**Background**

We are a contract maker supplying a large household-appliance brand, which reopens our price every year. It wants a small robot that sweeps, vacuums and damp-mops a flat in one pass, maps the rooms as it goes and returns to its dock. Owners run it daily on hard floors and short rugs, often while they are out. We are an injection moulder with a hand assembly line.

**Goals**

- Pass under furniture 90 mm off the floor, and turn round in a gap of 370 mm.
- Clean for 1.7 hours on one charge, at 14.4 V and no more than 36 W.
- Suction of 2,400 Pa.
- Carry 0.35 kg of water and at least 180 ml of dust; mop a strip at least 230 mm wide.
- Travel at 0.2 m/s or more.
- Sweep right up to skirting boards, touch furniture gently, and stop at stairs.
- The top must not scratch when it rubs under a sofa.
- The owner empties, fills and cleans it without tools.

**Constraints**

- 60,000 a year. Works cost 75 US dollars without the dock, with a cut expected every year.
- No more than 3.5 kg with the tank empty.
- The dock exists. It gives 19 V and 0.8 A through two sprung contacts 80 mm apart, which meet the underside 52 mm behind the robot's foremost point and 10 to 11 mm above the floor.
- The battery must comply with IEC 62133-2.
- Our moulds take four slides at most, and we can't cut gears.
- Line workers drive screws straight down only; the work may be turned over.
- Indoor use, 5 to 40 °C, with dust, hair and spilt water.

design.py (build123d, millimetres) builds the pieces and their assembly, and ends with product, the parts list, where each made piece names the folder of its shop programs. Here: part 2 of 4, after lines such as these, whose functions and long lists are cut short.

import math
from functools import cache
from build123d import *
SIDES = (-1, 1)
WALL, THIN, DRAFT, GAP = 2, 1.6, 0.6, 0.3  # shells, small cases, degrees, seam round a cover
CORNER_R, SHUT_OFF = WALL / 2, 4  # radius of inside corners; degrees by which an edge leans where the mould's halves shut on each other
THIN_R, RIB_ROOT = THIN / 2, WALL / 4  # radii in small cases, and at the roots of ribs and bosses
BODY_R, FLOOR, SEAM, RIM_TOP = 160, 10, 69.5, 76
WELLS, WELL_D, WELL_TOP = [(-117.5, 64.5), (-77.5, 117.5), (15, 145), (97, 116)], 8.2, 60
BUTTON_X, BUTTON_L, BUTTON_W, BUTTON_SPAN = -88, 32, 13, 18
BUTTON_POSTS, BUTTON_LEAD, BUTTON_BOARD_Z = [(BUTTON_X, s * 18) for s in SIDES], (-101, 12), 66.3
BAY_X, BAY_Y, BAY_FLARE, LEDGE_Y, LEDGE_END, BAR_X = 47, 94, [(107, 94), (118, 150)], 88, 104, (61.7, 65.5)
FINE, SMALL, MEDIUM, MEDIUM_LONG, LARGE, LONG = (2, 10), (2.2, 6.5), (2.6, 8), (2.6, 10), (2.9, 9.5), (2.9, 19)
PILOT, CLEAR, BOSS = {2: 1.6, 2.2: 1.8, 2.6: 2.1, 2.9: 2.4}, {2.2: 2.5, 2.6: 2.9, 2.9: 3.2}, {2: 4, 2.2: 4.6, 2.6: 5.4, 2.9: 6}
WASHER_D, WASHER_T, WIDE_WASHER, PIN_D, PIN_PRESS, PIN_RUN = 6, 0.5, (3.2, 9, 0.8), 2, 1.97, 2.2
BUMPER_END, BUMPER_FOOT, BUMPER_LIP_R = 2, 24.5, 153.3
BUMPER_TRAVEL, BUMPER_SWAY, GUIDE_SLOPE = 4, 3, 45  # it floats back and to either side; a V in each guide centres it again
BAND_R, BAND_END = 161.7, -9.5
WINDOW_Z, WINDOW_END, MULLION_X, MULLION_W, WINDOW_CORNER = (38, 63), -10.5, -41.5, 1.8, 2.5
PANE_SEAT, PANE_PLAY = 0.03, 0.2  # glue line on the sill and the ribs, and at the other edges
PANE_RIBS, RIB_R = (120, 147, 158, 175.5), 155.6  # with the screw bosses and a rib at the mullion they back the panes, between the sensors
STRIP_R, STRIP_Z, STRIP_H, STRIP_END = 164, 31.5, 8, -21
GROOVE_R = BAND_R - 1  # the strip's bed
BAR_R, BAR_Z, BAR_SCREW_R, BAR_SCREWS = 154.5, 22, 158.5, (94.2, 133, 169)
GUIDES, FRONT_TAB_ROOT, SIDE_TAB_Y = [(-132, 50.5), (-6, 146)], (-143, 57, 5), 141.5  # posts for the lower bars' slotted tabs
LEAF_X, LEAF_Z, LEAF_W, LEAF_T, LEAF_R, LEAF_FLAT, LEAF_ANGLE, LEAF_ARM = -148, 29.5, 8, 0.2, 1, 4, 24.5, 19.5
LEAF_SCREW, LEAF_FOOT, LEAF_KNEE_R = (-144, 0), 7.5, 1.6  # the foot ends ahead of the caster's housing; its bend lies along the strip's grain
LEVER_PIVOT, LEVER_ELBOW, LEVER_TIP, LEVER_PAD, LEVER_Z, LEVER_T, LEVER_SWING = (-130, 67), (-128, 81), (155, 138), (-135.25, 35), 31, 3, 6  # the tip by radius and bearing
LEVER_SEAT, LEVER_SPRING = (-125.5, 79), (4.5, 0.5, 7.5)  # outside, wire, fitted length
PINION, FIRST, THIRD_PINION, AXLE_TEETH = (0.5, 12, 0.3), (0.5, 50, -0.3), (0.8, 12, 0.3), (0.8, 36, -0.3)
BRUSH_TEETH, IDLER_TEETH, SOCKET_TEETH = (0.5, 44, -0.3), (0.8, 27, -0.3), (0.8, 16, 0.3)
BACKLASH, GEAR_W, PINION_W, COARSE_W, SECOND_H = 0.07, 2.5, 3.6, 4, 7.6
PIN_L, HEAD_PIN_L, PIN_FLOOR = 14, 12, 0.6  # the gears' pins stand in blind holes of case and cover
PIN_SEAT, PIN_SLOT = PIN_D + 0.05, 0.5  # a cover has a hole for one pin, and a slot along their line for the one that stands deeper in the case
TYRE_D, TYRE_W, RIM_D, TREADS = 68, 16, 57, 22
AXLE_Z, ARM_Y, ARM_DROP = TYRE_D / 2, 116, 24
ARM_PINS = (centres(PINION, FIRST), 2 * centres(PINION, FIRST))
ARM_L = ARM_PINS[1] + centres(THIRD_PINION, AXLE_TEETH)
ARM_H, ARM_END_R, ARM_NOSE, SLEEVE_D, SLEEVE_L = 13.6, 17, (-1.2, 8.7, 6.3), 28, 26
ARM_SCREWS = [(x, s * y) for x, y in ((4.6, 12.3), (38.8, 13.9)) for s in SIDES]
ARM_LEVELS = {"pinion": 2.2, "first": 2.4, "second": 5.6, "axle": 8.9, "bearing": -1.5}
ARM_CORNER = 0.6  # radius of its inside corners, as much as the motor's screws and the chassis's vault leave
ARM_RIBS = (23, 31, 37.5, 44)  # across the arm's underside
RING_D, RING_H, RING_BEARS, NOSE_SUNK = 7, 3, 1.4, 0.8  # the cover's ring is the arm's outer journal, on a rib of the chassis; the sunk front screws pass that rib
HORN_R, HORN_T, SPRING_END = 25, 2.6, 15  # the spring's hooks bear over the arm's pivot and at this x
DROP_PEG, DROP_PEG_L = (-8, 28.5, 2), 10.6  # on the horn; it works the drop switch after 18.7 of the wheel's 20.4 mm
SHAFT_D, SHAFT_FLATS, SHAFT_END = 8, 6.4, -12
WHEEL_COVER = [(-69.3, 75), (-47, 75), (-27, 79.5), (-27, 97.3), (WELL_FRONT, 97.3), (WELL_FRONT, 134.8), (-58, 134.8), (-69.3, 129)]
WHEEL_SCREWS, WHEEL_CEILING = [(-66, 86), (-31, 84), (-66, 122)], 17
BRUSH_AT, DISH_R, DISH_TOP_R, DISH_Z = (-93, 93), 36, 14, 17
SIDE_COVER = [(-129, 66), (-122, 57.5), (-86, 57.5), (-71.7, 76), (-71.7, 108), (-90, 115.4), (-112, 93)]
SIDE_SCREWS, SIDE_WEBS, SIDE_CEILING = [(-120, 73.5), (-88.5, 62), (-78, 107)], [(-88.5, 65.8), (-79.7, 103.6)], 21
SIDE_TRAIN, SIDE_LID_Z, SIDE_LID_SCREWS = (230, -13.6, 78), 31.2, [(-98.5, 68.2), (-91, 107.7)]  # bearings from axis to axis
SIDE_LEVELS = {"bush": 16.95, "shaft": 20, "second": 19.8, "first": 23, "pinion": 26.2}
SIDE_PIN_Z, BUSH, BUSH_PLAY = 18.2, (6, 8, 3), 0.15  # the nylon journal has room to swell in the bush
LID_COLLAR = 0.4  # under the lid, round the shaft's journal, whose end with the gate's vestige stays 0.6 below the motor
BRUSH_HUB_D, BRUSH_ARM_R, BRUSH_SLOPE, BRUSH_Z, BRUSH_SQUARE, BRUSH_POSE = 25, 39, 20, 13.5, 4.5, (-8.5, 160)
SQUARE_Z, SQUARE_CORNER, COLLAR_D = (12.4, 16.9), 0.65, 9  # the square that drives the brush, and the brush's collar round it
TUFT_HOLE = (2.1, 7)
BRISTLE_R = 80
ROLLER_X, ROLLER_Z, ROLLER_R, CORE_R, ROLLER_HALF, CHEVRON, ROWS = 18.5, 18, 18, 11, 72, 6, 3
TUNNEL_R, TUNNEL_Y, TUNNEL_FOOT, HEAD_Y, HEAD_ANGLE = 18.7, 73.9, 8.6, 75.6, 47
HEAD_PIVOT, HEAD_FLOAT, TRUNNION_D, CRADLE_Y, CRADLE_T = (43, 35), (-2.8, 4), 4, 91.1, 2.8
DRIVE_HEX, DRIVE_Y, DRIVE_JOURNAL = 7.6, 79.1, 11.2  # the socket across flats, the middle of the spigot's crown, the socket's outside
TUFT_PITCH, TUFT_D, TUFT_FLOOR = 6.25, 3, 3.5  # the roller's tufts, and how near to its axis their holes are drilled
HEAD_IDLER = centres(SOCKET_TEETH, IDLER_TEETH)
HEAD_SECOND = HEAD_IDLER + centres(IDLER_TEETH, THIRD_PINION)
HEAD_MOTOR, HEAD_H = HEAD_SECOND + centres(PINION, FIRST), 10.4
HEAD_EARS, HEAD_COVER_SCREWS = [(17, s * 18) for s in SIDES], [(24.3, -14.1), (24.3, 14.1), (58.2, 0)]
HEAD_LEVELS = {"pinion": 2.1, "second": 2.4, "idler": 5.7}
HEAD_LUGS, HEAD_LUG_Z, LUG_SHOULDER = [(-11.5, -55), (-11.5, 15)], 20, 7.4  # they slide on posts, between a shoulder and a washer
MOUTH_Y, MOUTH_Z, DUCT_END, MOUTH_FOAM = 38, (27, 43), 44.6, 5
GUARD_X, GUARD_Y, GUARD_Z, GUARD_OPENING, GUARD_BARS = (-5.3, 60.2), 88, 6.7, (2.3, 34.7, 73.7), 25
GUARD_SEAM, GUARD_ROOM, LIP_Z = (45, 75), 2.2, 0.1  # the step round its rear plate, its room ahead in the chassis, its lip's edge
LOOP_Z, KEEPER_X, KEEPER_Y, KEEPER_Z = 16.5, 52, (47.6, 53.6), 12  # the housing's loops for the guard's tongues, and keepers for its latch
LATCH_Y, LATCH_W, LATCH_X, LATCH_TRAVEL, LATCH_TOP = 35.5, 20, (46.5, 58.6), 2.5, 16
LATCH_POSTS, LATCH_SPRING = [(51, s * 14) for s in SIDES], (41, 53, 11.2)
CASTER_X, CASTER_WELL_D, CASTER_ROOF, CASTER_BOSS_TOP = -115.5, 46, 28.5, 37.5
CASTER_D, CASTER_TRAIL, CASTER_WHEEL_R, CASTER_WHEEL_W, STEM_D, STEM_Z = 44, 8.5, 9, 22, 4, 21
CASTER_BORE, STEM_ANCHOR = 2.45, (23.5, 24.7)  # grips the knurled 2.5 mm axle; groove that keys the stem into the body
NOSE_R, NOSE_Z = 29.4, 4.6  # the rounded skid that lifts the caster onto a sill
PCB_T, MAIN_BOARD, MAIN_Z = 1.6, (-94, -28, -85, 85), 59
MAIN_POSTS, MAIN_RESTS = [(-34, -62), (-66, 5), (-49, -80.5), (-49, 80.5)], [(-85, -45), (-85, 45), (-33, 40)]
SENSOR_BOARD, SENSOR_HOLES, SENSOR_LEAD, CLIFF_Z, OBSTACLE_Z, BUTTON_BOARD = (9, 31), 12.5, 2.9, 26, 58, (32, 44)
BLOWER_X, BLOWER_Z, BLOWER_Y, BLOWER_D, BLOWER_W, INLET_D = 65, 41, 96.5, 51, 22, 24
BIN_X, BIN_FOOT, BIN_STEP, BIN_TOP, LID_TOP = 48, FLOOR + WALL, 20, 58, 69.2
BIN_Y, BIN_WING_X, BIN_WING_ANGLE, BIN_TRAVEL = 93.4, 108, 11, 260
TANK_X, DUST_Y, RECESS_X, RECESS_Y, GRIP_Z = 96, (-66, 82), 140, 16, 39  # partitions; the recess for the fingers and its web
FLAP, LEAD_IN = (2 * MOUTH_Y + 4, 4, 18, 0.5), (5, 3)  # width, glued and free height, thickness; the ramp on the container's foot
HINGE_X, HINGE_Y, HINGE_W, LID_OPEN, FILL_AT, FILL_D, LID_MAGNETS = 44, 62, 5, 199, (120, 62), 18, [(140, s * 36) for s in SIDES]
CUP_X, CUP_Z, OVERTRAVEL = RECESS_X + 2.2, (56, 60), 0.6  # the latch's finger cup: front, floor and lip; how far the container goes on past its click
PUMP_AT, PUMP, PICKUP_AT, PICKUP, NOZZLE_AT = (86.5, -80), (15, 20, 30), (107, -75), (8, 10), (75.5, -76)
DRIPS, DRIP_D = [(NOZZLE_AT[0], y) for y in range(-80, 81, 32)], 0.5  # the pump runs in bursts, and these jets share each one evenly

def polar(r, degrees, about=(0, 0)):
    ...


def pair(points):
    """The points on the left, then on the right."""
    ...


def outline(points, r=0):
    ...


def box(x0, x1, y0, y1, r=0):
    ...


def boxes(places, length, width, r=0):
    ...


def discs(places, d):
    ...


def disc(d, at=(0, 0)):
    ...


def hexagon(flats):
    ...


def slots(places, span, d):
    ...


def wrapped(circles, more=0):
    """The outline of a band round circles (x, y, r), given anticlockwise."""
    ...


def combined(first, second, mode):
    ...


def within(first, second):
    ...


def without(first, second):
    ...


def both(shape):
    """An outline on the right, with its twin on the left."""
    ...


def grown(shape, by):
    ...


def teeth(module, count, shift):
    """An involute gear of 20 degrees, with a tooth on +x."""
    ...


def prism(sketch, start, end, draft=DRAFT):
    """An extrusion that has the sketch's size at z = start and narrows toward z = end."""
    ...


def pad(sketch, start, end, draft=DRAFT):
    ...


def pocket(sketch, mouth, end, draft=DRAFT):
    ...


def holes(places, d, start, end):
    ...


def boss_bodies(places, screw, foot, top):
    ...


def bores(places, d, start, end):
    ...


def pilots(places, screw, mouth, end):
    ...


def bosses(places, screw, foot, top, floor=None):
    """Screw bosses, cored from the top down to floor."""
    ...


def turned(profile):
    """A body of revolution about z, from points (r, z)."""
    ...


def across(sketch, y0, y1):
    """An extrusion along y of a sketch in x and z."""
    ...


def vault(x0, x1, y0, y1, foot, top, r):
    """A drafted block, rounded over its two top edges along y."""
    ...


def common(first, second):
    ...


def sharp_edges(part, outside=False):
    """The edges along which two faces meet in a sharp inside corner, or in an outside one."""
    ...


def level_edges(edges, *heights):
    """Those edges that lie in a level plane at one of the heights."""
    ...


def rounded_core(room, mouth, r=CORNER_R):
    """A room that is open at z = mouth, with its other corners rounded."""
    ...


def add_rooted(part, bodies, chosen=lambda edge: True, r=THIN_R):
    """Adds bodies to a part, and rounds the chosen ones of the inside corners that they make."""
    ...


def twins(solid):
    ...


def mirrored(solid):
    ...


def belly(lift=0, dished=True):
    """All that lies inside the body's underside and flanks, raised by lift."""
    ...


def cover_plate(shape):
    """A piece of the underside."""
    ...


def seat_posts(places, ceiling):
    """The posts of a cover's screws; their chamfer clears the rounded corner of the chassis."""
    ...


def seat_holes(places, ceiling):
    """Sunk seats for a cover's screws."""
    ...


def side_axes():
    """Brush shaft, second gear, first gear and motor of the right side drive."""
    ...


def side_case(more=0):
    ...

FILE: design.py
def board(shape, places):
    with BuildPart() as plate:
        pad(shape, 0, PCB_T, 0)
        holes(places, CLEAR[SMALL[0]], 0, PCB_T)
    return plate.part


def make_main_board():
    return board(box(*MAIN_BOARD, 2), MAIN_POSTS)


def make_button_board():
    return board(boxes([(BUTTON_X, 0)], *BUTTON_BOARD, 2), BUTTON_POSTS)


def make_sensor_board():
    return board(boxes([(0, 0)], *SENSOR_BOARD, 1), [(0, s * SENSOR_HOLES) for s in SIDES])


# ---------------------------------------------------------------- bumper


def behind_panes():
    """The room inside the bumper's wall, less the glue line."""
    return turned([(0, BUMPER_FOOT), (BODY_R - WALL + 0.1 - PANE_SEAT, BUMPER_FOOT), (BODY_R - WALL - 0.4 - PANE_SEAT, RIM_TOP - WALL), (0, RIM_TOP - WALL)])


def window_cutters(seat=0, less=0, reach=175):
    """The main window, in one piece, and the small pane at the left end."""
    low, high = WINDOW_Z[0] + seat, WINDOW_Z[1] - less
    with BuildPart() as main:
        add(across(box(-reach, WINDOW_END - less, low, high, WINDOW_CORNER), 0, reach))
        add(across(box(-reach, MULLION_X - MULLION_W / 2 - less, low, high, WINDOW_CORNER), -reach, 0))
    return main.part, across(box(MULLION_X + MULLION_W / 2 + less, WINDOW_END - less, low, high, WINDOW_CORNER), -reach, -100)


def strip_outline(more=0, reach=180):
    """The strip as seen from the side."""
    return across(box(-reach, STRIP_END + more, STRIP_Z - STRIP_H / 2 - more, STRIP_Z + STRIP_H / 2 + more, STRIP_H / 2 - 0.1), -reach, reach)


def bumper_openings(reach=175):
    """The openings for the panes and the groove for the strip."""
    return [*[cutter - behind_panes() for cutter in window_cutters(reach=reach)], strip_outline(0.1, reach) - prism(disc(2 * GROOVE_R), 0, RIM_TOP, 0)]


def bumper_wall():
    return turned([(BODY_R - WALL + 0.1, BUMPER_FOOT), (BODY_R + 0.1, BUMPER_FOOT), (BODY_R - 0.4, RIM_TOP - 0.7), (BODY_R - 1.1, RIM_TOP), (BUMPER_LIP_R + 0.8, RIM_TOP), (BUMPER_LIP_R, RIM_TOP - 0.8), (BUMPER_LIP_R, RIM_TOP - WALL), (BODY_R - WALL - 0.4, RIM_TOP - WALL)])


def bar_screws():
    return [polar(BAR_SCREW_R, a) for a in BAR_SCREWS]


def make_bumper():
    sill, mullion = WINDOW_Z[0], math.degrees(math.acos(MULLION_X / BODY_R))
    with BuildPart() as bumper:
        add(common(bumper_wall(), prism(box(-175, BUMPER_END + 0.3, -175, 175), BUMPER_FOOT, RIM_TOP)))
        band = turned([(BODY_R - 1, BUMPER_FOOT), (BAND_R + 0.1, BUMPER_FOOT), (BAND_R - 0.03, sill - 1.8), (BODY_R - 1, sill + 0.6)])
        add(common(band, prism(box(-175, BAND_END, -175, 175), BUMPER_FOOT, sill + 1)))
        for bearings, width, foot in ((BAR_SCREWS, BOSS[SMALL[0]] + 1, BUMPER_FOOT), ([mullion], MULLION_W + 3, sill - 2.5), (PANE_RIBS, 1.9, sill - 2.5)):
            for bearing in bearings:
                pad(both(box(RIB_R, BODY_R - 1, -width / 2, width / 2).rotate(Axis.Z, bearing)), RIM_TOP - 1, foot)
        add(pilots(pair(bar_screws()), SMALL, BUMPER_FOOT, sill - WALL), mode=Mode.SUBTRACT)
        add(bumper_openings(), mode=Mode.SUBTRACT)
    return bumper.part


def gate_tab():
    """Takes the window's gate, clear of the bumper and above the sensors"""
    return box(1 - BODY_R, 0.5 - RIB_R, -WALL, WALL)


def make_window():
    top = WINDOW_Z[1] - PANE_PLAY
    with BuildPart() as window:
        add(common(bumper_wall(), window_cutters(PANE_SEAT, PANE_PLAY)[0]))
        pad(gate_tab(), top - THIN, top)
    return window.part


def make_end_pane():
    return common(bumper_wall(), window_cutters(PANE_SEAT, PANE_PLAY)[1])


def make_strip():
    low, high = STRIP_Z - STRIP_H / 2, STRIP_Z + STRIP_H / 2
    with BuildPart() as strip:
        add(turned([(GROOVE_R + 0.02, low), (STRIP_R - 0.7, low), (STRIP_R, low + 0.7), (STRIP_R, high - 0.7), (STRIP_R - 0.7, high), (GROOVE_R + 0.02, high)]))
        add(strip_outline(0.05), mode=Mode.INTERSECT)
    return strip.part


def guide_slot(at, wall=0):
    """The circles that a guide post fills at the corners of the bumper's float."""
    (x, y), r, back = at, BOSS[SMALL[0]] / 2 + 0.08 + wall, BUMPER_SWAY * math.tan(math.radians(GUIDE_SLOPE))
    return [(x - u, y + v, r) for u, v in ((0, 0), (back, BUMPER_SWAY), (BUMPER_TRAVEL, 1.5), (BUMPER_TRAVEL, -1.5), (back, -BUMPER_SWAY))]


def make_right_lower_bar():
    front, side = (guide_slot(at, 2.15) for at in GUIDES)
    side_tab = box(side[2][0] - side[2][2], side[0][0] + side[0][2], SIDE_TAB_Y, 165, 1)  # a fork, open toward the wheel
    with BuildPart() as bar:
        add(turned([(BAR_R, BAR_Z), (BAND_R - 0.9, BAR_Z), (BAND_R + 0.1, BAR_Z + 1), (BAND_R + 0.1, BUMPER_FOOT), (BAR_R, BUMPER_FOOT)]))
        add(prism(box(-170, BUMPER_END + 0.3, 0.1, 170), 0, 30, 0), mode=Mode.INTERSECT)
        pocket(without(box(BAND_END, 10, 0, 170), disc(2 * BODY_R + 0.2)), BAR_Z, BUMPER_FOOT, 0)
        pad(wrapped([*front[:2], FRONT_TAB_ROOT, front[-1]]), BAR_Z, BUMPER_FOOT, 0)
        pad(within(side_tab, disc(2 * BAR_R + 2)), BAR_Z, BUMPER_FOOT, 0)
        for at in GUIDES:
            pocket(wrapped(guide_slot(at)), BAR_Z, BUMPER_FOOT, 0)
        holes(bar_screws(), 4.5, BAR_Z, BAR_Z + 1.3)
        holes(bar_screws(), CLEAR[SMALL[0]], BAR_Z, BUMPER_FOOT)
    return bar.part


def make_left_lower_bar():
    return mirrored(make_right_lower_bar())


def make_leaf_spring():
    """Its own x = 0 is the back of its middle, z = 0 its lower edge."""
    def face(r):  # one face of an arm, bent forward about a centre in front of the strip
        centre = (-LEAF_T - LEAF_R, LEAF_FLAT)
        arc = [polar(r, a, centre) for a in (0, LEAF_ANGLE / 2, LEAF_ANGLE)]
        return arc, polar(LEAF_ARM, 90 + LEAF_ANGLE, arc[-1])

    with BuildPart() as leaf:
        with BuildSketch():
            with BuildLine():
                (back, back_tip), (front, front_tip) = face(LEAF_R + LEAF_T), face(LEAF_R)
                ThreePointArc(*back)
                ThreePointArc(*front)
                Polyline(back[-1], back_tip, front_tip, front[-1])
                Polyline(front[0], (-LEAF_T, 0), (0, 0), back[0])
            make_face()
            mirror(about=Plane.XZ)
        extrude(amount=LEAF_W)
        knee = without(disc(2 * (LEAF_KNEE_R + LEAF_T), (LEAF_KNEE_R, 0)), disc(2 * LEAF_KNEE_R, (LEAF_KNEE_R, 0)))
        add(across(within(knee, box(-1, LEAF_KNEE_R, -2, 0)), -4, 4))
        pad(box(LEAF_KNEE_R, LEAF_FOOT, -4, 4), -LEAF_KNEE_R - LEAF_T, -LEAF_KNEE_R, 0)
        holes([(LEAF_SCREW[0] - LEAF_X, 0)], CLEAR[SMALL[0]], -2, 0)
    return leaf.part


def make_collision_lever():
    """The right one; turned over, it is the left one."""
    elbow, tip, press, seat = ((x - LEVER_PIVOT[0], y - LEVER_PIVOT[1]) for x, y in (LEVER_ELBOW, polar(*LEVER_TIP), LEVER_PAD, LEVER_SEAT))
    with BuildPart() as lever:
        for ends in (((*press, 1.6), (0, 0, 2.4)), ((0, 0, 2.4), (*elbow, 2.1)), ((*elbow, 2.2), (*tip, 1.8))):
            pad(wrapped(list(ends)), -LEVER_T / 2, LEVER_T / 2, 0)
        with Locations((0, 0)):
            Cylinder(3.5, LEVER_T)
        with Locations(tip, press):
            Cylinder(2.5, LEVER_T)
        with Locations(seat):  # seat and peg for the spring
            Box(3, 5.2, LEVER_T, align=(Align.MAX, Align.CENTER, Align.CENTER))
            Box(3.6, 1.8, LEVER_T)
        Hole(BOSS[SMALL[0]] / 2 + 0.12)
    return lever.part


# ---------------------------------------------------------------- gears


def make_pinion(bore=1.95):
    with BuildPart() as pinion:
        extrude(teeth(*PINION), PINION_W)
        Hole(bore / 2)
    return pinion.part


def make_roller_pinion():
    return make_pinion(2.25)


def cluster(wheel, pinion, height):
    with BuildPart() as gear:
        extrude(teeth(*wheel), GEAR_W)
        extrude(teeth(*pinion), height)
        Hole(PIN_RUN / 2)
    return gear.part


def make_first_gear():
    return cluster(FIRST, PINION, GEAR_W + PINION_W)


def make_second_gear():
    return cluster(FIRST, THIRD_PINION, SECOND_H)


def make_brush_gear():
    return cluster(BRUSH_TEETH, PINION, GEAR_W + PINION_W)


def coarse_wheel(toothing, z, hub_d):
    """A wheel of module 0.8, cored to a web from both sides."""
    pad(teeth(*toothing), z, z + COARSE_W, 0)
    ring = without(disc(toothing[0] * toothing[1] - 6), disc(hub_d))
    pocket(ring, z, z + 1, 0)
    pocket(ring, z + COARSE_W, z + COARSE_W - 1, 0)

def shaft_flats(more=0):
    return within(disc(SHAFT_D + more), boxes([(0, 0)], 10, SHAFT_FLATS + more))


def make_axle_gear():
    z, shoulder = ARM_LEVELS["axle"], ARM_LEVELS["bearing"] + 5
    with BuildPart() as gear:
        coarse_wheel(AXLE_TEETH, z, 10.4)
        pad(disc(10.4), z, shoulder)
        pad(disc(10.4), z, ARM_H - 0.2, 0)
        fillet(level_edges(sharp_edges(gear.part), z + 1, z + COARSE_W - 1), THIN_R)
        pad(disc(SHAFT_D), shoulder, shoulder - 2.9, 0)  # seat of the 688 bearing
        pad(disc(SHAFT_D), shoulder - 2.9, -3)
        pad(shaft_flats(-0.1), -3, SHAFT_END)
        pad(disc(7.4), ARM_H - 0.2, ARM_H + THIN, 0)
        add(rounded_core(prism(disc(4.6), ARM_H + THIN, -2), ARM_H + THIN, THIN_R), mode=Mode.SUBTRACT)
        add(pilots([(0, 0)], MEDIUM, SHAFT_END, -3.5), mode=Mode.SUBTRACT)
    return gear.part


def make_idler():
    with BuildPart() as gear:
        coarse_wheel(IDLER_TEETH, 0, 6)
        Hole(PIN_RUN / 2)
    return gear.part


def make_drive_socket():
    z = HEAD_LEVELS["idler"]
    with BuildPart() as gear:
        pad(teeth(*SOCKET_TEETH), z, z + COARSE_W, 0)
        pad(disc(DRIVE_JOURNAL), z, 0.1)
        pad(disc(6), z + COARSE_W, HEAD_H + THIN, 0)
        pocket(hexagon(DRIVE_HEX + 0.07).rotate(Axis.Z, -HEAD_ANGLE), 0.1, z + 1)
        pocket(disc(3), HEAD_H + THIN, z + 2.6)
    return gear.part


def make_brush_shaft():
    z, shoulder = SIDE_LEVELS["shaft"], SIDE_LID_Z - LID_COLLAR - 0.2
    with BuildPart() as shaft:
        pad(teeth(*BRUSH_TEETH), z, z + GEAR_W, 0)
        add(turned([(0, 10.2), (1.6, 10.2), (2.1, 10.9), (2.1, 11.1), (1.9, 11.4), (1.9, SQUARE_Z[0]), (0, SQUARE_Z[0])]))  # the brush clicks over this bead
        pad(boxes([(0, 0)], BRUSH_SQUARE, BRUSH_SQUARE, SQUARE_CORNER), *SQUARE_Z[::-1])
        pad(disc(BUSH[0] - BUSH_PLAY), z, SQUARE_Z[1], 0)
        pad(disc(4), z + GEAR_W, shoulder)
        pad(disc(3), shoulder, shoulder + THIN, 0)
        pocket(disc(1.8), 10.2, z + 3.5)
    return shaft.part


# ---------------------------------------------------------------- wheels


def pin_seats(fixed, free, start, end):
    """A cover's hole and slot for the tips of two gear pins."""
    way = math.degrees(math.atan2(free[1] - fixed[1], free[0] - fixed[0]))
    holes([fixed], PIN_SEAT, start, end)
    pocket(Pos(free) * Rot(0, 0, way) * slots([(0, 0)], PIN_SLOT, PIN_SEAT), start, end, 0)


def arm_outline(more=0):
    x, y, r = ARM_NOSE
    return wrapped([(x, y, r), (x, -y, r), (ARM_L, 0, ARM_END_R)], more)


def motor_seat(at, boss_d, screws, d, z):
    holes([at], boss_d + 0.1, z, z + THIN)
    holes([(at[0], at[1] + s * screws) for s in SIDES], d + 0.3, z, z + THIN)


def make_left_gear_arm():
    axle, bearing = (ARM_L, 0), ARM_LEVELS["bearing"]
    with BuildPart() as arm:
        pad(arm_outline(), ARM_H, 0)
        pad(within(boxes([(x, -ARM_END_R) for x in ARM_RIBS], 1.4, 8), arm_outline(0.8)), ARM_H, 0)
        ribs = sharp_edges(arm.part)
        pad(wrapped([(-1, 11, 4.6), (-4.4, HORN_R, 3.2), (*DROP_PEG[:2], DROP_PEG[2] + 0.3)]), ARM_H, ARM_H - HORN_T, 0)  # horn
        pad(wrapped([(-4, HORN_R, 2.6), (0, HORN_R, 2)]), ARM_H, ARM_H - HORN_T, 0)  # eye for the spring's hook
        pad(disc(SLEEVE_D), THIN, -SLEEVE_L)  # the arm swings on this sleeve
        pad(disc(19.6, axle), 0, bearing - 1.5, 0)
        pocket(arm_outline(-1.5), ARM_H, THIN)
        pocket(disc(25.05), -SLEEVE_L, 0)
        pad(disc(19.6, axle), THIN, bearing + 5, 0)
        pad(disc(4.6, (ARM_PINS[1], 0)), THIN, ARM_LEVELS["second"] - 0.15)
        add(boss_bodies(ARM_SCREWS, SMALL, THIN, ARM_H))
        fillet(sharp_edges(arm.part) - ribs, ARM_CORNER)
        pad(disc(2 * DROP_PEG[2] + 0.1, DROP_PEG[:2]), ARM_H - HORN_T, ARM_H - DROP_PEG_L)
        pad(disc(4.6, (ARM_PINS[0], 0)), THIN, ARM_LEVELS["first"] - 0.15)
        holes([axle], 15.91, bearing, bearing + 5)  # seat of the 688 bearing
        pocket(disc(16.3, axle), bearing + 5, bearing + 2.9, 5.2)
        holes([axle], 13.4, bearing - 2, bearing)
        holes([(x, 0) for x in ARM_PINS], PIN_PRESS, PIN_FLOOR, ARM_H)
        add(pilots(ARM_SCREWS, SMALL, ARM_H, THIN), mode=Mode.SUBTRACT)
        motor_seat((0, 0), 6.4, 8.5, 3, 0)
        holes([(-0.8, HORN_R)], 1.6, 0, ARM_H)
    return arm.part


def make_right_gear_arm():
    return mirrored(make_left_gear_arm())


def make_arm_cover():
    top = ARM_H + THIN
    with BuildPart() as cover:
        pad(arm_outline(), ARM_H, top, 0)
        pad(disc(4.6, (ARM_PINS[0], 0)), ARM_H, ARM_LEVELS["first"] + GEAR_W + PINION_W + 0.15)
        pad(disc(4.6, (ARM_PINS[1], 0)), ARM_H, ARM_LEVELS["second"] + SECOND_H + 0.15, 0)
        pad(without(disc(RING_D), disc(4)), top, top + RING_H, 0)  # journal and thrust ring on the pivot
        pin_seats(*[(x, 0) for x in ARM_PINS], 0, PIN_FLOOR + PIN_L + 0.05)
        holes([(ARM_L, 0)], 7.6, 0, top)
        pocket(both(wrapped([(*ARM_SCREWS[1], 2.45), (ARM_SCREWS[1][0], ARM_END_R, 2.45)])), top, top - NOSE_SUNK)
        holes(ARM_SCREWS, CLEAR[SMALL[0]], 0, top)
    return cover.part


def rim():
    """The wheel's rim, solid, with its flange and the keys that drive the tyre."""
    near, far = -1, -1 - TYRE_W
    with BuildPart() as part:
        pad(disc(RIM_D), far + 1.2, near)
        pad(disc(RIM_D + 3), far, far + 1.2, 0)
        with PolarLocations(RIM_D / 2, 6):
            pad(boxes([(0, 0)], 2, 3), far + 1.2, near - 4)
    return part.part


def make_wheel_hub():
    near, far = -1, -1 - TYRE_W
    with BuildPart() as hub:
        add(rim())
        for d, mouth, floor in ((RIM_D - 3.8, near, SHAFT_END), (RIM_D - 3.6, far, SHAFT_END - 1.8)):
            add(rounded_core(prism(disc(d), mouth, floor), mouth), mode=Mode.SUBTRACT)
        add_rooted(hub, [prism(disc(11.6), SHAFT_END, -3.3)])
        pad(disc(10.4), -3.3, ARM_LEVELS["bearing"], 0)
        add_rooted(hub, [place * prism(box(5, RIM_D / 2 - 1, -0.6, 0.6), SHAFT_END, -6) for place in PolarLocations(0, 6)], lambda edge: edge.center().Z < -6.1, RIB_ROOT)
        pocket(shaft_flats(0.05), -3, SHAFT_END)
        holes([(0, 0)], SHAFT_D + 0.15, -3, 0)
        holes([(0, 0)], CLEAR[MEDIUM[0]], far, 0)
    return hub.part


def make_tyre():
    """Moulded over the hub."""
    near, far, r = -1, -1 - TYRE_W, TYRE_D / 2
    with BuildPart() as tyre:
        add(turned([(0, near), (0, far), (r - 1.1, far), (r - 0.1, far + 1), (r, (near + far) / 2), (r - 0.1, near - 1), (r - 1.1, near)]))
        add(rim(), mode=Mode.SUBTRACT)
        groove = outline([(r - 2, -0.9), (r + 1, -1.5), (r + 1, 1.5), (r - 2, 0.9)])
        for start, end, turn in ((near, near - 7.5, 0), (far, far + 7.5, 180 / TREADS)):  # two staggered rows of blocks
            with PolarLocations(0, TREADS, turn):
                pocket(groove, start, end)
    return tyre.part


def make_right_wheel_cover():
    shape = outline(WHEEL_COVER)
    with BuildPart() as cover:
        add(cover_plate(grown(shape, 4)))
        add(seat_posts(WHEEL_SCREWS, WHEEL_CEILING))
        ribs = prism(boxes([(-ARM_L - 0.3, y) for y in (ARM_Y - SLEEVE_L + 4, ARM_Y - 4)], 20, 1.8), FLOOR + 1, 25)
        add(common(ribs, belly(1)))
        add(common(prism(box(-ARM_L - 0.8, -ARM_L + 0.8, 78, 133), FLOOR + 1, WHEEL_CEILING - 0.5), belly(1)))
        fillet([edge for edge in sharp_edges(cover.part) if belly(1.5).is_inside(edge @ 0.5)], THIN_R)
        add(prism(shape, 0, 30, 0), mode=Mode.INTERSECT)
        seat_holes(WHEEL_SCREWS, WHEEL_CEILING)
        add(Plane((-ARM_L, ARM_Y, AXLE_Z), x_dir=(1, 0, 0), z_dir=(0, 1, 0)) * prism(disc(SLEEVE_D + 0.2), THIN, -SLEEVE_L), mode=Mode.SUBTRACT)  # cradles for the sleeve
    return cover.part


def make_left_wheel_cover():
    return mirrored(make_right_wheel_cover())


def coil(d, wire, length):
    with BuildPart() as spring:
        pad(without(disc(d), disc(d - 2 * wire)), 0, length, 0)
    return spring.part


WHEEL_SPRING = (6.8, 0.8, SPRING_END + ARM_L)
GUARD_SPRING = (4.5, 0.5, LATCH_SPRING[1] - LATCH_SPRING[0])


def make_wheel_spring():
    return coil(*WHEEL_SPRING)


def make_guard_spring():
    return coil(*GUARD_SPRING)


def make_lever_spring():
    return coil(*LEVER_SPRING)


# ---------------------------------------------------------------- caster, about its swivel


def caster_nose(less, top):
    """The front of a ball, ahead of the wheel."""
    with BuildPart() as nose:
        with Locations((0, 0, NOSE_Z + NOSE_R)):
            Sphere(NOSE_R - less)
        add(prism(box(-30, -3.2 - less, -30, 30), top, 0), mode=Mode.INTERSECT)
    return nose.part


def make_caster_body():
    """Moulded over the stem."""
    half, r, foot = CASTER_WHEEL_W / 2 + 0.5, CASTER_D / 2, 12
    well = box(-3, CASTER_TRAIL + CASTER_WHEEL_R + 0.8, -half, half, 4)
    with BuildPart() as body:
        add(turned([(0, foot), (r - 2.2, foot), (r - 0.15, foot + 2), (r, 25), (r - 1.5, 25), (r - 1.65, foot + 2.8), (r - 2.9, foot + THIN), (0, foot + THIN)]))
        add(caster_nose(0, foot + 0.5))
        add(caster_nose(THIN, foot + THIN), mode=Mode.SUBTRACT)
        pad(grown(well, 1.5), foot + 1, STEM_Z)
        pad(box(r - 3, r - 1.4, -6, 6), foot + 2, STEM_Z)  # joins the wheel's well to the rim
        cheek = wrapped([(CASTER_TRAIL, CASTER_WHEEL_R, 3.2), (CASTER_TRAIL + 3, foot + 0.5, 1), (CASTER_TRAIL - 3, foot + 0.5, 1)])
        add(twins(across(cheek, half, half + 3)))
        pocket(well, foot, STEM_Z - 1.8)
        pad(disc(7.8), STEM_Z - 1, CASTER_ROOF - 1)
        add(make_caster_stem(), mode=Mode.SUBTRACT)
        add(across(disc(CASTER_BORE, (CASTER_TRAIL, CASTER_WHEEL_R)), -r, r), mode=Mode.SUBTRACT)
    return body.part


def make_caster_wheel():
    half = CASTER_WHEEL_W / 2
    with BuildPart() as wheel:
        with BuildSketch(Plane.XZ):
            with BuildLine():
                ThreePointArc((CASTER_WHEEL_R - 2, -half), (CASTER_WHEEL_R, 0), (CASTER_WHEEL_R - 2, half))
                Polyline((CASTER_WHEEL_R - 2, half), (1.47, half), (1.35, 0), (1.47, -half), (CASTER_WHEEL_R - 2, -half))
            make_face()
        revolve(axis=Axis.Z)
        for s in SIDES:
            add(turned([(2.9, s * half), (3, s), (5.4, s), (5.6, s * half)]), mode=Mode.SUBTRACT)
    return wheel.part


def make_caster_stem():
    r, groove = STEM_D / 2, CASTER_BOSS_TOP + 0.2
    with BuildPart() as stem:
        add(turned([(0, STEM_Z + 0.3), (r - 0.3, STEM_Z + 0.3), (r, STEM_Z + 0.6), (r, CASTER_ROOF - 1), (3.3, CASTER_ROOF - 1), (3.3, CASTER_ROOF), (r, CASTER_ROOF), (r, groove + 2), (0, groove + 2)]))
        for low, high in (STEM_ANCHOR, (groove, groove + 0.65)):  # the second groove takes the clip
            pocket(without(disc(STEM_D + 1), disc(3.2)), low, high, 0)
    return stem.part


# ---------------------------------------------------------------- side brushes


def gear_well():
    """The wall round the right side drive's gears, on the back of the brush's dish."""
    with BuildPart() as well:
        with Locations(BRUSH_AT):
            add(turned([(0, FLOOR), (DISH_R, FLOOR), (DISH_R, FLOOR + WALL), (DISH_TOP_R, DISH_Z + WALL), (0, DISH_Z + WALL)]))
        fillet(level_edges(well.edges(), DISH_Z + WALL), 2 * WALL)
        add(prism(side_case(), FLOOR + 1, SIDE_LID_Z) - prism(side_case(-1.3), SIDE_LID_Z, FLOOR))
        fillet(sharp_edges(well.part), THIN_R)
    return well.part


def make_right_brush_case():
    shaft, second, first, _ = side_axes()
    shape = outline([(x, max(y, SIDE_COVER[1][1] + GAP)) for x, y in SIDE_COVER], 4)  # the inner edge stands back for the vestige of its gate
    with BuildPart() as case:
        pad(shape, 0, SIDE_LID_Z, 0)
        add(belly(WALL, dished=False), mode=Mode.SUBTRACT)
        add(gear_well())
        add(belly(), mode=Mode.INTERSECT)
        add(common(prism(discs(SIDE_WEBS, 5), FLOOR, SIDE_CEILING), belly(1)) - prism(side_case(-1), SIDE_LID_Z, FLOOR))
        add(prism(shape, 0, SIDE_LID_Z, 0), mode=Mode.INTERSECT)
        add(common(seat_posts(SIDE_SCREWS, SIDE_CEILING), prism(grown(shape, -0.1), FLOOR, SIDE_CEILING)))
        seat_holes(SIDE_SCREWS, SIDE_CEILING)
        pad(disc(BUSH[1] + 3, shaft), DISH_Z + 1, SIDE_LEVELS["shaft"] - 0.3, 0)
        holes([shaft], BUSH[1] - 0.08, FLOOR, SIDE_LID_Z)
        for at, level in ((second, "second"), (first, "first")):
            pad(disc(4.6, at), DISH_Z + 1, SIDE_LEVELS[level] - 0.15)
            holes([at], PIN_PRESS, SIDE_LID_Z, SIDE_PIN_Z)
        bosses(SIDE_LID_SCREWS, SMALL, DISH_Z + 0.5, SIDE_LID_Z, DISH_Z + 3)
        add(common(prism(discs(SIDE_LID_SCREWS, 4.9), FLOOR, DISH_Z + 0.5, 0), belly(1)))
        holes(WELLS[:1], WELL_D, FLOOR, SIDE_CEILING)
    return case.part


def make_left_brush_case():
    return mirrored(make_right_brush_case())


def make_right_brush_lid():
    shaft, second, first, motor = side_axes()
    with BuildPart() as lid:
        pad(side_case(-0.2), SIDE_LID_Z, SIDE_LID_Z + THIN, 0)
        for at, level in ((second, "second"), (first, "first")):
            pad(disc(4.4, at), SIDE_LID_Z, SIDE_LEVELS[level] + GEAR_W + PINION_W + 0.15)
        pin_seats(second, first, DISH_Z, SIDE_PIN_Z + PIN_L + 0.05)
        pad(disc(5.2, shaft), SIDE_LID_Z, SIDE_LID_Z - LID_COLLAR, 0)
        holes([shaft], 3.2, SIDE_LID_Z - LID_COLLAR, SIDE_LID_Z + THIN)
        holes(SIDE_LID_SCREWS, CLEAR[SMALL[0]], SIDE_LID_Z, SIDE_LID_Z + THIN)
        motor_seat(motor, 6.4, 8.5, 2, SIDE_LID_Z)
    return lid.part


def make_left_brush_lid():
    return mirrored(make_right_brush_lid())


def brush_arm_end():
    """The tip of the arm on +x: z runs out along the arm."""
    drop = (BRUSH_ARM_R - 10) * math.tan(math.radians(BRUSH_SLOPE))
    return Plane((BRUSH_ARM_R, 0, BRUSH_Z - drop), x_dir=(0, 1, 0), z_dir=(math.cos(math.radians(BRUSH_SLOPE)), 0, -math.sin(math.radians(BRUSH_SLOPE))))


def make_side_brush(drilled=True):
    r = BRUSH_HUB_D / 2
    with BuildPart() as brush:
        add(turned([(1.8, 15.9), (1.8, 11.4), (3, 11.4), (3.1, 10.4), (6, 10.4), (10.5, 12), (r, 14.4), (r, 15.9)]))
        pad(disc(COLLAR_D), 15.9, SQUARE_Z[1] - 0.1, 0)
        with PolarLocations(0, 3):
            add(brush_arm_end() * prism(boxes([(0, 0)], 4.8, 3.6), -31, 0, 0))
        pocket(boxes([(0, 0)], BRUSH_SQUARE + 0.02, BRUSH_SQUARE + 0.02, SQUARE_CORNER), *SQUARE_Z[::-1])
        if drilled:
            with PolarLocations(0, 3):
                add(brush_arm_end() * prism(disc(TUFT_HOLE[0]), -TUFT_HOLE[1], 1, 0), mode=Mode.SUBTRACT)
    return brush.part


def make_tuft():
    end = brush_arm_end()
    root = end.origin + end.z_dir * 0.5
    with BuildPart() as tuft:
        add(end * prism(disc(TUFT_HOLE[0] + 0.08), -TUFT_HOLE[1], 2, 0))
        for k in range(-3, 4):
            start = root + Vector(0, 0.2 * k, 0.35 * (-1) ** k * (abs(k) < 3))
            tip = Vector(BRISTLE_R - abs(k), 1.2 * k, 0.4 + 0.25 * (k % 2))
            with Locations(Plane(start, z_dir=tip - start)):
                Cone(0.36, 0.2, (tip - start).length, align=(Align.CENTER, Align.CENTER, Align.MIN))
    return tuft.part


def make_felt_washer():
    """Pushed over the brush's collar."""
    with BuildPart() as washer:
        pad(without(disc(16), disc(COLLAR_D - 0.2)), 0, 1, 0)
    return washer.part


# ---------------------------------------------------------------- roller head

HEAD = Plane((ROLLER_X, HEAD_Y, ROLLER_Z), x_dir=(-math.cos(math.radians(HEAD_ANGLE)), 0, math.sin(math.radians(HEAD_ANGLE))), z_dir=(0, 1, 0))


def duct_outline():
    return within(box(ROLLER_X, DUCT_END, -MOUTH_Y - 2.1, MOUTH_Y + 2.1, WALL), box(0, DUCT_END - 2.5, -HEAD_Y, HEAD_Y))


def duct_core(length=5):
    """The air's way from the tunnel to the container."""
    plane = Plane((DUCT_END, 0, sum(MOUTH_Z) / 2), x_dir=(0, 1, 0), z_dir=(1, 0, 0))
    duct = prism(boxes([(0, 0)], 2 * MOUTH_Y + length / 48, MOUTH_Z[1] - MOUTH_Z[0] + length / 48, 2), length, ROLLER_X + 2 - DUCT_END)
    return plane * rounded_core(duct, length)


def spigot_notch():
    return vault(ROLLER_X - 4.5, ROLLER_X + 4.5, 0, 80, TUNNEL_FOOT, ROLLER_Z + 4.5, 4.2)


def make_roller_housing():
    x, top, (pivot_x, pivot_z), beam_end = ROLLER_X, ROLLER_Z + TUNNEL_R, HEAD_PIVOT, CRADLE_Y - CRADLE_T / 2
    ears = [HEAD.from_local_coords((*ear, 0)) for ear in HEAD_EARS]
    with BuildPart() as housing:
        add(vault(x - TUNNEL_R - 1.9, x + TUNNEL_R + 1.9, -HEAD_Y, HEAD_Y, TUNNEL_FOOT, top + 1.8, TUNNEL_R + 1.4))
        add_rooted(housing, [vault(x - 9, x + 9, -84, -TUNNEL_Y, TUNNEL_FOOT, ROLLER_Z + 8.9, 8.5)])
        add_rooted(housing, [prism(duct_outline(), MOUTH_Z[0] - 2, MOUTH_Z[1] + 1.8)], lambda edge: edge.center().Z > MOUTH_Z[0], CORNER_R)
        add_rooted(housing, [prism(box(x, x + TUNNEL_R + 2.1, -MOUTH_Y - 3.3, MOUTH_Y + 3.3), MOUTH_Z[0] - 2, TUNNEL_FOOT)], lambda edge: edge.length > MOUTH_Y, CORNER_R)
        pad(box(DUCT_END - 3, DUCT_END + 0.1, -MOUTH_Y - 1.25, MOUTH_Y + 1.25), MOUTH_Z[0] - 1.1, MOUTH_Z[1] + 1.1)  # a narrow rim, which rocks lightly in the container's gasket
        for ear in ears:  # blocks for the gearcase's screws
            pad(box(ear.X - 2.5, max(ear.X + 2.5, 0), HEAD_Y - 8, HEAD_Y), min(ear.Z - 2.5, top - 2), ear.Z + 2.5)
        for lug_x, lug_y in HEAD_LUGS:
            pad(box(lug_x - 5.8, 1, lug_y - 4.6, lug_y + 4.6, 2), HEAD_LUG_Z, HEAD_LUG_Z + WALL, 0)
        pocket(slots(HEAD_LUGS, 2, BOSS[SMALL[0]] + 0.7), HEAD_LUG_Z, HEAD_LUG_Z + WALL, 0)
        # the beam with the trunnions, braced to the tunnel's ends
        pad(both(outline([(pivot_x - 3.4, MOUTH_Y), (pivot_x - 1.1, MOUTH_Y), (pivot_x + 1.2, beam_end), (pivot_x - 1.2, beam_end)])), pivot_z - 6, pivot_z + TRUNNION_D / 2)
        pad(both(box(x + 5, pivot_x, TUNNEL_Y - 0.8, HEAD_Y - 0.2)), ROLLER_Z, pivot_z + 1)
        add(twins(across(disc(TRUNNION_D, HEAD_PIVOT), beam_end - 4, BAY_Y - 0.7)))
        # loops for the guard's tongues, keepers for its latch
        loop = without(box(GUARD_X[0] - 4.2, 0.5, LATCH_Y - 9, LATCH_Y + 9, 1.5), box(GUARD_X[0] - 0.2, 1, LATCH_Y - 6.3, LATCH_Y + 6.3))
        pad(both(loop), LOOP_Z - THIN, LOOP_Z, 0)
        pad(both(box(x + TUNNEL_R + 1, KEEPER_X + 3, KEEPER_Y[1], KEEPER_Y[1] + 2.2)), TUNNEL_FOOT, LATCH_TOP)
        pad(both(box(x + TUNNEL_R + 1, pivot_x + 0.5, KEEPER_Y[1] + 0.1, KEEPER_Y[1] + 2.1)), LATCH_TOP - 1, pivot_z - 5)
        pad(both(box(KEEPER_X, KEEPER_X + 2.9, KEEPER_Y[0], KEEPER_Y[1] + 1)), TUNNEL_FOOT, KEEPER_Z)
        add(rounded_core(vault(x - TUNNEL_R - 0.1, x + TUNNEL_R + 0.1, -TUNNEL_Y, TUNNEL_Y, TUNNEL_FOOT, top, TUNNEL_R - 0.4), TUNNEL_FOOT), mode=Mode.SUBTRACT)
        add(vault(x - 7.2, x + 7.2, -82.2, 0, TUNNEL_FOOT, ROLLER_Z + 7.1, 6.9), mode=Mode.SUBTRACT)  # for the end cap
        add(vault(x - 2.2, x + 2.2, -82.8, 0, TUNNEL_FOOT, ROLLER_Z + 2, 1.5), mode=Mode.SUBTRACT)  # and the vestige of its gate
        add(spigot_notch(), mode=Mode.SUBTRACT)
        add(duct_core(), mode=Mode.SUBTRACT)
        add(HEAD * pilots(HEAD_EARS, SMALL, 0.2, -6.5), mode=Mode.SUBTRACT)
    return housing.part


def head_outline(more=0):
    return wrapped([(0, 0, 9.3), (*HEAD_COVER_SCREWS[0], 2.7), (HEAD_MOTOR, 0, 12.8), (*HEAD_COVER_SCREWS[1], 2.7)], more)


def make_roller_gearcase():
    with BuildPart() as case:
        pad(head_outline(), 0, HEAD_H)
        pad(wrapped([(*ear, 3.6) for ear in HEAD_EARS]), 0, THIN, 0)
        add(rounded_core(prism(head_outline(-1.4), HEAD_H, THIN), HEAD_H, THIN_R), mode=Mode.SUBTRACT)
        pad(disc(DRIVE_JOURNAL + 2.35), THIN, HEAD_LEVELS["idler"] - 0.15)
        pocket(disc(DRIVE_JOURNAL + 0.25), HEAD_LEVELS["idler"], 0)
        for x, level in ((HEAD_IDLER, "idler"), (HEAD_SECOND, "second")):
            pad(disc(4.6, (x, 0)), THIN, HEAD_LEVELS[level] - 0.15)
            holes([(x, 0)], PIN_PRESS, PIN_FLOOR, HEAD_H)
        bosses(HEAD_COVER_SCREWS, SMALL, THIN, HEAD_H)
        holes(HEAD_EARS, CLEAR[SMALL[0]], 0, THIN)
        motor_seat((HEAD_MOTOR, 0), 10, 8, 2.5, 0)
    return case.part


def make_roller_gear_cover():
    with BuildPart() as cover:
        pad(head_outline(-0.1), HEAD_H, HEAD_H + THIN, 0)
        pad(discs([(0, 0)], 9), HEAD_H, HEAD_LEVELS["idler"] + COARSE_W + 0.15, 0)
        pad(discs([(HEAD_IDLER, 0)], 4.6), HEAD_H, HEAD_LEVELS["idler"] + COARSE_W + 0.15, 0)
        pad(discs([(HEAD_IDLER, 0), (HEAD_SECOND, 0)], 4.6), HEAD_H + THIN, HEAD_H + 3)
        pin_seats((HEAD_SECOND, 0), (HEAD_IDLER, 0), 0, PIN_FLOOR + HEAD_PIN_L + 0.05)
        holes([(0, 0)], 6.2, 0, HEAD_H + THIN)
        holes(HEAD_COVER_SCREWS, CLEAR[SMALL[0]], 0, HEAD_H + THIN)
    return cover.part


ALONG_Y = Rot(-90, 0, 0)  # turns z into y
CORE_BORE, FLANGE_R, ROW_END = 18, 12.5, ROLLER_HALF - 2
BLADE_TURN, TUFT_TURN = 15, 75  # of the first row of each


def roller_bore(length=1):
    """With the chamfer that leads the plug in and clears its root, and the pin that cores the spigot."""
    with BuildPart() as bore:
        add(ALONG_Y * prism(disc(CORE_BORE + 2 * length * math.tan(math.radians(DRAFT))), -ROLLER_HALF - length, ROLLER_HALF - 1))
        add(ALONG_Y * prism(disc(CORE_BORE + 2 * THIN_R), -ROLLER_HALF, -ROLLER_HALF + 1, 45))
        if length:
            add(ALONG_Y * prism(disc(CORE_BORE + 2 * THIN_R), -ROLLER_HALF, -ROLLER_HALF - length, 0))
        add(ALONG_Y * prism(disc(3), ROLLER_HALF - 1, DRIVE_Y))
    return bore.part


def tuft_places():
    """Along the chevron, as seen from above a row; the guard's bars run where there are none."""
    radius, count = (ROW_END**2 + (2 * CHEVRON) ** 2) / (4 * CHEVRON), int((ROW_END - 2) / TUFT_PITCH)
    return [(CHEVRON - radius + math.sqrt(radius**2 - y**2), y) for y in (TUFT_PITCH * k for k in range(-count, count + 1)) if abs(y) != GUARD_BARS]


def row_places(turn):
    return [Rot(0, turn + 360 * k / ROWS, 0) for k in range(ROWS)]


def make_roller_core(drilled=True):
    """About the roller's middle, its axis along y. Its hexagon bears on six flats, and is crowned so that the roller tilts out."""
    crown, neck = DRIVE_HEX - 0.3, DRIVE_HEX - 1.3
    with BuildPart() as core:
        add(ALONG_Y * turned([(0, -ROLLER_HALF), (CORE_R, -ROLLER_HALF), (CORE_R, ROLLER_HALF - 1), (FLANGE_R, ROLLER_HALF - 0.8), (FLANGE_R, ROLLER_HALF + 0.3), (0, ROLLER_HALF + 1.1)]))
        add(ALONG_Y * prism(hexagon(neck), ROLLER_HALF, DRIVE_Y, 0))
        add(ALONG_Y * prism(hexagon(crown), DRIVE_Y - 1, DRIVE_Y + 1, 0))
        for s, length in zip(SIDES, (2.7, 1.3)):
            add(ALONG_Y * prism(hexagon(crown), DRIVE_Y + s, DRIVE_Y + s * (1 + length), math.degrees(math.atan((crown - neck) / 2 / length))))
        add(roller_bore(), mode=Mode.SUBTRACT)
        if drilled:
            add([row * bores(tuft_places(), TUFT_D, TUFT_FLOOR, ROLLER_R) for row in row_places(TUFT_TURN)], mode=Mode.SUBTRACT)
    return core.part


def make_roller_plug():
    """Its own z runs into the core."""
    r = CORE_BORE / 2
    with BuildPart() as plug:
        add(turned([(0, -8), (1.7, -8), (2, -7.7), (2.04, -5.9), (2.04, -3), (2.7, -3), (2.75, -1.2), (FLANGE_R, -1.2), (FLANGE_R, 0), (r - 0.05, 0), (r - 0.15, 6.5), (r - 0.4, 7), (r - 1.5, 7), (r - 1.6, 0.3), (0, 0.3)]))
        fillet(level_edges(sharp_edges(plug.part), -1.2, 0, 0.3), THIN_R)
    return plug.part


def make_end_cap():
    """Its own z runs outward from the roller, its y down."""
    shape = combined(disc(14), box(-7, 7, 0, ROLLER_Z - TUNNEL_FOOT), Mode.ADD)
    with BuildPart() as cap:
        pad(shape, 0, 7)
        holes([(0, 0)], 8.91, 0, 4)  # seat of the 684 bearing
        holes([(0, 0)], 7, 4, 5.5)
        pocket(boxes([(0, 6.9)], 10, 2), 0, 5.5)
    return cap.part


def chevron(width):
    rear, front = ([(s * width / 2 - CHEVRON, -s * ROW_END), (s * width / 2 + CHEVRON, 0), (s * width / 2 - CHEVRON, s * ROW_END)] for s in (1, -1))
    with BuildSketch() as sketch:
        with BuildLine():
            for arc, after in ((rear, front), (front, rear)):
                ThreePointArc(*arc)
                Line(arc[-1], after[0])
        make_face()
    return sketch.sketch


def sleeve(inner, outer):
    return across(without(disc(2 * outer), disc(2 * inner)), -ROLLER_HALF, ROLLER_HALF)


def make_roller_blade():
    """Moulded onto the core, to which it fuses."""
    with BuildPart() as blade:
        add(common(prism(chevron(1.6), 5, 20, 1), sleeve(CORE_R + 0.5, ROLLER_R - 0.1)))
        pocket(boxes(pair([(0, GUARD_BARS)]), 20, 4), 20, 5, 1)
        add(common(prism(chevron(4.4), 5, 20, 0), sleeve(CORE_R, CORE_R + 1)))
    return blade.part


def make_bristle_row():
    """Tufts, each stapled into its hole."""
    with BuildPart() as row:
        add(common(prism(within(chevron(3.2), boxes(tuft_places(), 20, TUFT_PITCH - 0.8)), 5, 20, 0), sleeve(CORE_R + 0.4, ROLLER_R - 0.02)))
        add(common(prism(within(chevron(2), boxes([(0, 0)], 20, 2 * tuft_places()[-1][1])), 5, 20, 0), sleeve(CORE_R + 0.1, CORE_R + 0.6)))
        add(common(bores(tuft_places(), TUFT_D + 0.09, 5, 20), sleeve(CORE_BORE / 2 - 0.5, CORE_R + 0.8)))
    return row.part


def make_roller_guard():
    (front, rear, half), top, rim = GUARD_OPENING, TUNNEL_FOOT - 0.1, FLOOR + WALL + 0.1
    shape, (seam_x, seam_y) = box(*GUARD_X, GAP - GUARD_Y, GUARD_Y - GAP, 2.5), GUARD_SEAM
    with BuildPart() as guard:
        pad(shape, rim, GUARD_Z)
        chamfer(guard.faces().sort_by(Axis.Z)[0].edges(), 1)
        pocket(grown(shape, -1.4), rim, top)
        pocket(box(4, 33, 80, 90), rim, top)  # room for the gearcase
        pocket(boxes(pair([(GUARD_X[1], LATCH_Y)]), 6, LATCH_W + 4), rim, top)
        pocket(both(box(seam_x, BAR_X[0], seam_y, GUARD_Y)), GUARD_Z, GUARD_Z + 0.5, 0)
        pocket(without(box(rear + 3, seam_x + 0.6, -seam_y - 0.6, seam_y + 0.6), box(rear, seam_x, -seam_y, seam_y)), GUARD_Z, GUARD_Z + 0.3, 0)
        pocket(box(front, rear, -half, half), GUARD_Z, top, 0)
        pocket(boxes(pair([(sum(LATCH_X) / 2 - 0.5, LATCH_Y)]), LATCH_X[1] - LATCH_X[0] - 1, LATCH_W, 1), GUARD_Z, top, 0)
        bar = outline([(front - 2, GUARD_Z), (front + 5, 3.9), (rear - 4, 3.9), (rear, 5), (rear, 7.6), (rear - 5, 5.6), (front + 5, 5.6), (front, 7.6), (front - 2, 7.6)])
        add(twins(across(bar, GUARD_BARS - 0.7, GUARD_BARS + 0.7)))
        pad(box(rear, rear + 1.5, -half, half), GUARD_Z, 4.2)  # carries the rubber lip
        pad(boxes(pair([(33, 81.5)]), 12, 7, 1), GUARD_Z, GUARD_Z - 0.7, 0)  # skids
        pad(slots(pair([(5.5, 79)]), 11, 3.5), GUARD_Z, GUARD_Z - 0.9, 30)
        pad(both(box(GUARD_X[0], GUARD_X[0] + 1.4, LATCH_Y - 6, LATCH_Y + 6)), rim, LOOP_Z + 1.6)  # tongues
        pad(both(box(GUARD_X[0] - 1.7, GUARD_X[0] + 1, LATCH_Y - 5.9, LATCH_Y + 5.9)), LOOP_Z + 0.1, LOOP_Z + 1.6, 0)
        pad(both(box(KEEPER_X - 1.6, KEEPER_X - 0.2, KEEPER_Y[0] + 0.4, KEEPER_Y[1] - 0.5)), top, KEEPER_Z - 1.5, 0)  # these keep the tongues in their loops
        bosses(LATCH_POSTS, SMALL, top, LATCH_TOP + 0.2)
        start, end, z = LATCH_SPRING
        pad(box(start - 1.4, end - 3.5, -3.9, 3.9), top, LATCH_TOP - 2)  # trough for the spring
        pocket(box(start, end, -2.5, 2.5), LATCH_TOP - 2, z - GUARD_SPRING[0] / 2 - 0.1)
    return guard.part


def make_guard_lip():
    with BuildPart() as lip:
        pad(boxes([(0, 0)], 2 * GUARD_OPENING[2], GUARD_Z - LIP_Z), 0, 1, 0)
    return lip.part

def make_guard_latch():
    (front, rear), foot, roof = LATCH_X, TUNNEL_FOOT, LATCH_TOP - 1.7
    cups = pair([((front + rear) / 2, LATCH_Y)])
    with BuildPart() as latch:
        pad(boxes(cups, rear - front + 3, LATCH_W + 3, 1.5), foot, LATCH_TOP)
        pad(box(front - 1, rear, -LATCH_Y, LATCH_Y), roof, LATCH_TOP, 0)
        fillet(level_edges(sharp_edges(latch.part), roof), THIN_R)
        add(rounded_core(prism(boxes(cups, rear - front, LATCH_W, 1), foot, roof), foot, THIN_R), mode=Mode.SUBTRACT)  # for the fingers
        hook = outline([(KEEPER_X - 4.5, KEEPER_Z + 0.1), (KEEPER_X + 2, KEEPER_Z + 0.1), (KEEPER_X + 2, KEEPER_Z + 0.8), (KEEPER_X - 1, LATCH_TOP), (KEEPER_X - 4.5, LATCH_TOP)])
        add(twins(across(hook, LATCH_Y + LATCH_W / 2 + 1, KEEPER_Y[1] - 0.4)))
        pad(box(LATCH_SPRING[1], LATCH_SPRING[1] + 1.8, -3.5, 3.5), roof, foot + 0.2)
        pocket(slots([(x + LATCH_TRAVEL / 2, y) for x, y in LATCH_POSTS], LATCH_TRAVEL - 0.3, BOSS[SMALL[0]] + 0.4), roof, LATCH_TOP, 0)
    return latch.part


# ---------------------------------------------------------------- container and mop


def bin_block(start, end, inset=0, front=BIN_X, draft=DRAFT):
    """The container's shape: straight sides, two wings and the body's round back."""
    x, y = BIN_WING_X + inset, BIN_Y - inset
    corner = [(front + inset, y)] if inset else [(front, y - 1.5), (front + 2.5, y)]  # bevelled, to slide past the blower's gasket
    with BuildPart() as block:
        for side in ([*corner, (170, y)], [*[polar(r, 90 - BIN_WING_ANGLE, (x, y)) for r in (-10, 60)], (170, 150)]):
            pad(outline(side[::-1] + [(u, -v) for u, v in side]), start, end, draft)
        add(prism(disc(2 * (BODY_R - 0.1 - inset)), start, end, draft), mode=Mode.INTERSECT)
    return block.part


def recess(more=0):
    """The room for the fingers in the container's back."""
    return box(RECESS_X - more, 175, -RECESS_Y - more, RECESS_Y + more, 1.5 + more)


def bin_step(wall=0):
    """The room under the container's front for the guard's latch, and the ramp that lifts its foot onto the ledges."""
    x, (run, rise) = BAR_X[1] + OVERTRAVEL + GAP, LEAD_IN
    profile = outline([(0, BIN_FOOT - rise), (x + 2 * run, BIN_FOOT - rise), (x, BIN_FOOT + rise), (x - 0.1, BIN_STEP), (0, BIN_STEP)])
    return across(grown(profile, wall) if wall else profile, -120, 120)


def mouth_core(length=3):
    plane = Plane((BIN_X, 0, sum(MOUTH_Z) / 2), x_dir=(0, 1, 0), z_dir=(-1, 0, 0))
    return plane * prism(boxes([(0, 0)], 2 * MOUTH_Y, MOUTH_Z[1] - MOUTH_Z[0], 2), -3.5, length, 0)


def outlet_core(length=3):
    return across(disc(INLET_D, (BLOWER_X, BLOWER_Z)), BAY_Y - 4, BAY_Y + length)


def hinge_lugs(y0, y1, low, high, bore):
    lug = combined(disc(6, (HINGE_X, BIN_TOP)), outline([(HINGE_X, BIN_TOP - 3 * (low < BIN_TOP)), (BIN_X + 1, low), (BIN_X + 1, high), (HINGE_X, BIN_TOP + 3 * (high > BIN_TOP))]), Mode.ADD)
    add(twins(across(without(lug, disc(bore, (HINGE_X, BIN_TOP))), y0, y1)))


def drip_outline(width):
    return slots([(0, NOZZLE_AT[0])], 2 * DRIPS[-1][1] + 1, width).rotate(Axis.Z, -90)
